Subject: Filtered centering ring for KF25 joints

Hello,

We build vacuum lines, and dust and flakes keep reaching our customers' gauges, leak detectors and pumps. We want a KF25 centering ring with a built-in filter that replaces the plain ring in an existing joint. We expect to sell 5,000 a year and need a making cost below €20 each, cleaned and bagged.

It must fit standard flanges to ISO 2861. Their faces are 40 mm across, each with a recess 26.2 mm across and 2.5 mm deep, and they stand 3.9 mm apart when closed. The bores should line up within 0.5 mm. Nothing may stick out past the flanges while the clamp goes on. Fitters tighten the nut by hand, some of them very hard, and that must not crush the seal.

The filter should stop particles of 25 µm and larger. When clean, it should pass at least 60 litres of air a minute at 20 °C with a 200 mbar difference. Filters do clog, so it must take a full 1 bar difference from either side without moving or letting gas round its edge.

The lines run from 1 × 10⁻⁶ mbar up to 1.3 bar absolute, at -10 to 120 °C, with air, nitrogen, argon or helium. Helium leakage into the closed joint must stay below 1 × 10⁻⁸ mbar l/s. We can't accept glue, grease or plating in the vacuum.

People will put the ring down on a bench either way up, and the filter must not touch the bench. They should be able to wash and reuse it, and change the seal by hand without tools.

Regards,
Purchasing, vacuum lines

# The design

**What the joint fixes, and what it leaves me**

The flanges settle most of the outside. I need a lip to enter each recess, a solid stop 3.9 mm thick between the faces, and a seal round it within 40 mm. The filter has to live inside the lips.

The gas loads the filter most when it is clogged, with 1 bar across it. On a 24 mm circle that is 0.1 MPa × 452 mm² = 45 N, and it can come from either side. The other hard requirement is flow, which asks for a wide bore and a thin filter.

I consider two filters. A fine woven mesh is thin, but sagging 1 mm over an 11.5 mm radius, its edge pulls with 0.1 × 11.5² / 4 = 3.3 N per mm. It has no stiff rim, so it must be welded or clamped all round. A porous disc of sintered 316L carries the load in bending and has a rim that can be gripped. I take the disc, in filter grade 20 µm for the 25 µm target.

**Lips, stop and seal**

The carrier is one ring, 8 mm high, with lips 26 mm across and a web 3.9 mm thick between them. Each lip stands 2.05 mm proud, so it stays 0.45 mm off the floor of its recess and the flanges land on the web. That metal stop ends the squeeze, however hard the nut is turned.

A general tolerance of ±0.2 on the lips would let a 26.2 lip meet a 26.2 recess and bind. I set +0.05/-0.1. The smallest lip, 25.9, has 0.15 mm of play a side, so two flanges pushed opposite ways are 0.3 mm out of line.

The lip roots are undercut. A plain R0.1 corner there would end at 26.2 mm, just at the recess edge, and with the ring pushed hard to one side a sharp edge could ride up to 0.1 mm on it. I cut both roots to 25.5 mm over a width of 0.5 mm. Even at 25.7, the general limit, the R0.1 corner ends at 25.9 mm, no wider than the smallest lip. The recess edge so lands on the flat web wherever the ring sits.

For the seal I use a standard 28 × 5 O-ring. A rubber profile moulded to the web would need its own tool and could not be changed by hand. FKM covers -15 to 150 °C. The seat is a hollow of 2.5 mm radius in the rim of the web, with its root at 28.8 mm. That stretches the ring by 0.8/28 = 2.9%, enough to keep it on the carrier when the joint is open. The cord thins to 4.94 mm, and the stop squeezes it by (4.94 - 3.9)/4.94 = 21%. I hold the web to ±0.05, which keeps the squeeze of a nominal cord at 20% or more.

The web is 30 mm across, so the hollow is 0.6 mm deep. At 31 mm the hollow would be 4.1 mm wide at the rim and break through both faces of the web. At 30 mm a flat land of about 0.2 mm remains on each side, after the 0.1 mm edge break.

**Holding a porous disc both ways**

Gas should normally flow from the pocket side toward the narrow bore, so that it pushes the disc onto a shoulder. The bore is 23 mm and the pocket 24 mm, which gives a shoulder 0.5 mm wide and 415 mm² of open filter.

Reverse flow needs something else. A snap ring adds a part, a groove and a corner where dust collects. A weld adds an operation and heats the pores. Both work against the €20 aim, and 45 N is a small load, so I look at a press fit alone.

Sized filter discs can be bought to ±0.05. I order 24.09 mm for a pocket of 24 ± 0.01, so the fit is 0.03 to 0.15 mm tight. An H8 pocket could be 24.033, which leaves the smallest disc only 0.007 mm, and heat and flattened roughness would take that.

At the loosest I count 0.025 mm of grip. I assume a disc modulus of 25 GPa and treat the carrier as a plain tube, 24 by 28.8 mm, no longer than the disc's rim. That gives about 17 MPa. The rim grips over 1.6 mm between its chamfers, so with friction of 0.2 it holds 0.2 × 17 × π × 24 × 1.6 = 410 N, nine times the load. At 150 °C the fit loses about 0.004 mm, which still leaves about 340 N.

At the tightest, the porous disc yields first, at an estimated 50 to 80 MPa. At 80 MPa the hoop force is 80 × 12 × 1.6 = 1,540 N. Over the carrier's whole section, about 15 mm², that averages 100 MPa. If the web's 10.5 mm² took it alone, it would see 147 MPa, against a yield of 205 MPa. Had I put the disc in the lower lip, about 2 mm² would have to carry that force. The lip would yield and could swell past its 26.05 mm limit. So the disc sits wholly within the height of the web, 3.5 mm above the lower end and 2.5 mm below the upper one. That also keeps both its faces off the bench.

To get there it must pass the thin lower lip without loading it. The mouth is therefore 24.2 mm for the first 3 mm, wider than the largest disc at 24.14, and leaves a lip wall of 0.9 mm. The general ±0.2 mm would let a small mouth rub, so I hold it to +0.1/0. A 15° lead-in then takes the disc into the pocket. Its 0.2 mm chamfers clear the R0.1 corner at the shoulder.

The undercut takes 0.25 mm of the lower lip's wall and leaves 0.65 mm, or (25.3 - 24.3) / 2 = 0.5 mm at the limits. I assume a side push of 50 N while the flanges are lined up, near the lip's end and on a quarter of its round, 20 mm. That bends the root with 6 × 50 / 20 × 1.85 / 0.5² = 111 MPa, against a yield of 205 MPa.

**How thin the disc can be**

I specify a permeability of 8 × 10⁻¹² m². Through 2 mm, Darcy's law gives 8e-12 × 415e-6 × 20,000 / (1.81e-5 × 0.002) = 0.00183 m³/s, or 110 l/min. I expect inertial loss to bring that to about 80, and I rate the ring at 70 (4.2 m³/h). A 3 mm disc starts from 73 l/min and would end near 60, with nothing in hand for the first dust. At 2 mm, 1 bar bends the disc with about 1.24 × 0.1 × 11.5²/2² = 4 MPa, so strength doesn't ask for more.

**Turning, pressing and keeping the pores clean**

The carrier is 304 stainless, turned on a CNC lathe from hollow bar. A solid slice 32 mm across and 8 mm long weighs 51 g, for a part of about 10 g, and its bore would have to be drilled out. Both lips with their undercuts, web, seat, bore and pocket are cut in one grip, so they run true to each other. A second grip faces the part to height and breaks the edges. At 5,000 a year, a moulding tool for metal powder would still leave the pocket to be bored.

Disc and O-ring are bought. The disc comes vacuum clean with a die-sized rim; its faces stay as sintered, because cutting would smear the pores shut.

The order matters for cleanliness:

1. Passivate and clean the carrier before the disc goes in, so that no acid stays in the pores.
2. Press the disc in dry from below to the shoulder, with a flat PEEK-faced punch that leaves no iron.
3. Gauge the web and both lips for swelling.
4. Clean and bake carrier and disc as one.
5. In the clean room, stretch the O-ring over the web's edge into its seat, then test samples and bag.

**Against the email**

- Flange fit: met on lips, recess depth and the 3.9 mm gap, which the undercut roots keep even with the ring pushed hard to one side. To be tested on first joints.
- Bores within 0.5 mm: met, 0.3 mm at worst with recesses of 26.2.
- Nothing past 40 mm while the clamp goes on: met as the clamp is placed, 38.8 mm nominal. Once squeezed, the cord bulges to about the flange edge, which I'll check in a closed clamp.
- Seal not crushed by a hard-turned nut: met by the metal stop.
- 25 µm particles: to be tested; the grade is 20 µm.
- 60 l/min at 200 mbar: to be tested; about 80 expected.
- 1 bar either way: no movement is met by calculation, about 340 N against 45 N. The friction and modulus are assumed, so first articles are pushed out. No gas round the edge: to be tested.
- 1 × 10⁻⁶ mbar and helium leak: to be tested.
- 1.3 bar absolute: to be tested. Nothing backs the O-ring from outside, so I limit the ring to 1.5 bar; more would need an outer ring.
- -10 to 120 °C: met by the FKM and the hot fit.
- Gases, and no glue, grease or plating: met. Wet halogens would attack the fine necks between the grains.
- Filter off the bench: met, 2.5 mm at the nearer end.
- Seal change by hand: met, the O-ring rolls off. Washing and reuse: to be tested. The disc can't be replaced, so if washing doesn't restore the flow, the whole ring is scrapped.
- €20: not costed. The press fit, hollow bar and standard O-ring serve it.
- 5,000 a year: suits turning and two bought parts.

design.py (build123d, millimetres) builds the pieces and their assembly, and ends with product, the parts list, where each made piece names the folder of its shop programs. Its other words: joins: how the copies of a body hold; order: each copy with the way it comes from, and how far; part_of: the larger machine; yearly: how many are made in a year; spec: the ratings, loads, sizes and flows of such a product; tolerances: datums, sizes and fits that matter, by piece.

FILE: design.py
from math import radians, tan

from build123d import *


# Carrier ring
LIP_D = 26  # KF25, ISO 2861: enters the flange's recess of 26.2 x 2.5
LIP_LIMITS = [-0.1, 0.05]
HEIGHT = 8
WEB_T = 3.9  # KF25: the metal stop between the flange faces
WEB_TOL = 0.05  # plus or minus: sets the O-ring's squeeze
WEB_D = 30
ROOT_D = 25.5  # undercut, so that the recess edge lands on the flat web and not on a rounded corner
ROOT_L = 0.5
LIP_L = (HEIGHT - WEB_T) / 2 - ROOT_L  # from the undercut to the lip's end
BORE_D = 23
BORE_L = 2.5  # from the upper end down to the disc
LIP_CHAMFER = 0.2
EDGE_BREAK = 0.1
CORNER_R = 0.1
SEAT_D = 28.8  # root of the hollow rim, which stretches the O-ring by 3%
POCKET_D = 24  # within the stiff web; leaves a shoulder of 0.5 for the disc
POCKET_TOL = 0.01  # plus or minus: the fit alone holds the disc
MOUTH_D = 24.2
MOUTH_LIMITS = [0, 0.1]  # passes the largest disc and spares the lip's wall
MOUTH_L = 3
LEAD_ANGLE = 15  # taper from mouth to pocket
LEAD_IN = (MOUTH_D - POCKET_D) / 2 / tan(radians(LEAD_ANGLE))
SHOULDER = HEIGHT - BORE_L  # above the lower end

# Filter disc
DISC_T = 2  # thin enough for the rated flow
PRESS_FIT = 0.09  # 0.03 to 0.15: closes the rim all round and holds against reverse flow
DISC_D = POCKET_D + PRESS_FIT  # +-0.05, as sized filter discs are sold
DISC_CHAMFER = 0.2  # clears the corner of the pocket

# O-ring
CORD_D = 5  # KF25: 28 x 5, squeezed by 21% when the flanges meet the web
CORD_CIRCLE_D = SEAT_D + CORD_D


def circles(part, *diameters):
    """The circular edges of these diameters, from the bottom up."""
    edges = part.edges().filter_by(GeomType.CIRCLE)
    return edges.filter_by(lambda edge: round(2 * edge.radius, 3) in diameters).sort_by(Axis.Z)


def make_carrier_ring():
    with BuildPart() as ring:
        # Two lips, and between them the web with the O-ring's seat
        Cylinder(ROOT_D / 2, WEB_T + 2 * ROOT_L)
        Cylinder(WEB_D / 2, WEB_T)
        with Locations((0, 0, (HEIGHT - LIP_L) / 2), (0, 0, (LIP_L - HEIGHT) / 2)):
            Cylinder(LIP_D / 2, LIP_L)
        Torus(CORD_CIRCLE_D / 2, CORD_D / 2, mode=Mode.SUBTRACT)
        Hole(BORE_D / 2)

        # Pocket for the disc, open below through a wider mouth and a lead-in
        lower_end = Plane.XY.offset(-HEIGHT / 2)
        for diameter, depth in (POCKET_D, SHOULDER), (MOUTH_D, MOUTH_L):
            with BuildSketch(lower_end):
                Circle(diameter / 2)
            extrude(amount=depth, mode=Mode.SUBTRACT)
        with Locations(lower_end.offset(MOUTH_L + LEAD_IN / 2)):
            Cone(MOUTH_D / 2, POCKET_D / 2, LEAD_IN, mode=Mode.SUBTRACT)

        # Rounded corners, and broken edges where flange, O-ring and disc pass
        fillet([*circles(ring, ROOT_D), circles(ring, POCKET_D)[-1]], CORNER_R)
        lips = circles(ring, LIP_D)
        chamfer([lips[0], lips[-1], circles(ring, BORE_D)[-1]], LIP_CHAMFER)
        web = circles(ring, WEB_D)
        chamfer([web[0], web[-1], *circles(ring, LIP_D)[1:-1], circles(ring, MOUTH_D)[0]], EDGE_BREAK)
    return ring.part


def make_filter_disc():
    # 316L grains, filter grade 20 microns, with 45% of open pores that pass the gas; drawn solid
    with BuildPart() as disc:
        Cylinder(DISC_D / 2, DISC_T)
        chamfer(disc.edges().filter_by(GeomType.CIRCLE), DISC_CHAMFER)
    return disc.part


def make_o_ring():
    # As stretched into its seat; the cord thins to 4.94 there and is drawn at its free size
    with BuildPart() as o_ring:
        Torus(CORD_CIRCLE_D / 2, CORD_D / 2)
    return o_ring.part


if __name__ == "__main__":
    middle = Location((0, 0, HEIGHT / 2))
    assembly = Compound(children=[
        middle * make_carrier_ring(),  # Carrier ring-1
        Location((0, 0, SHOULDER - DISC_T / 2)) * make_filter_disc(),  # Filter disc-1
        middle * make_o_ring(),  # O-ring-1
    ])

product = {
    "name": "KF25 centering ring with sintered filter",
    "yearly": 5000,
    "part_of": "KF25 vacuum line",
    "pieces": {
        "Carrier ring": {"folder": "carrier_ring", "material": "stainless steel 304", "finish": "stainless"},
        "Filter disc": {"bought": f"porous sintered 316L filter disc {DISC_D} x {DISC_T}, 20 micron, "
                                  "permeability 8e-12 m2, die-sized rim, vacuum clean",
                        "material": "sintered stainless steel", "finish": "matt grey sintered steel", "grams": 4},
        "O-ring": {"bought": "ORING 28x5", "material": "rubber FKM", "finish": "black rubber"},
    },
    "joins": [["Filter disc-1", "Carrier ring-1", "press"]],
    "order": [
        {"put": ["Carrier ring-1"]},
        # Pressed dry to the shoulder by a flat PEEK-faced punch, which leaves no iron
        {"put": ["Filter disc-1"], "from": [0, 0, -1], "travel": HEIGHT},
        # Carrier and disc now get their final vacuum clean and bake-out as one; the rest is clean-room work
        {"put": ["O-ring-1"], "from": [0, 0, 1], "travel": HEIGHT},  # stretched over the web's edge
    ],
    "tolerances": {"Carrier ring": {
        "general": "ISO 2768-mK",
        # The web's lower stop face, then the pocket
        "datums": [[SEAT_D / 2, 0, -WEB_T / 2], [POCKET_D / 2, 0, 0]],
        "features": [
            {"at": [POCKET_D / 2, 0, 0], "size": [-POCKET_TOL, POCKET_TOL]},
            {"at": [MOUTH_D / 2, 0, (MOUTH_L - HEIGHT) / 2], "size": MOUTH_LIMITS},
            *[{"at": [LIP_D / 2, 0, side * (HEIGHT + WEB_T) / 4], "size": LIP_LIMITS} for side in (1, -1)],
            {"at": [SEAT_D / 2, 0, WEB_T / 2], "place": WEB_TOL},
        ],
    }},
    "spec": {
        "size": [CORD_CIRCLE_D + CORD_D, CORD_CIRCLE_D + CORD_D, HEIGHT],
        "grams": 18,
        "mates": [["Carrier ring-1", "KF25 ring"]],
        "vacuum": ["Carrier ring-1", "Filter disc-1", "O-ring-1"],
        "wetted": ["Carrier ring-1", "Filter disc-1", "O-ring-1"],
        "meets": ["air", "N2", "Ar", "He"],
        "mbar": 1e-7,
        "bar": 1.5,  # absolute, in the line
        "bake_c": 150,
        "range_c": [-15, 150],
        # Rated 4.2 m3/h at a difference of 0.2 bar, from the pocket toward the shoulder
        "flows": [{"of": "air", "bar": 0.2, "in": [0, 0, 1], "out": [0, 0, HEIGHT - 1]}],
        # 1 bar across a clogged disc, either way
        "loads": [{"on": "Filter disc-1", "newtons": 45, "way": [0, 0, way]} for way in (1, -1)],
    },
}
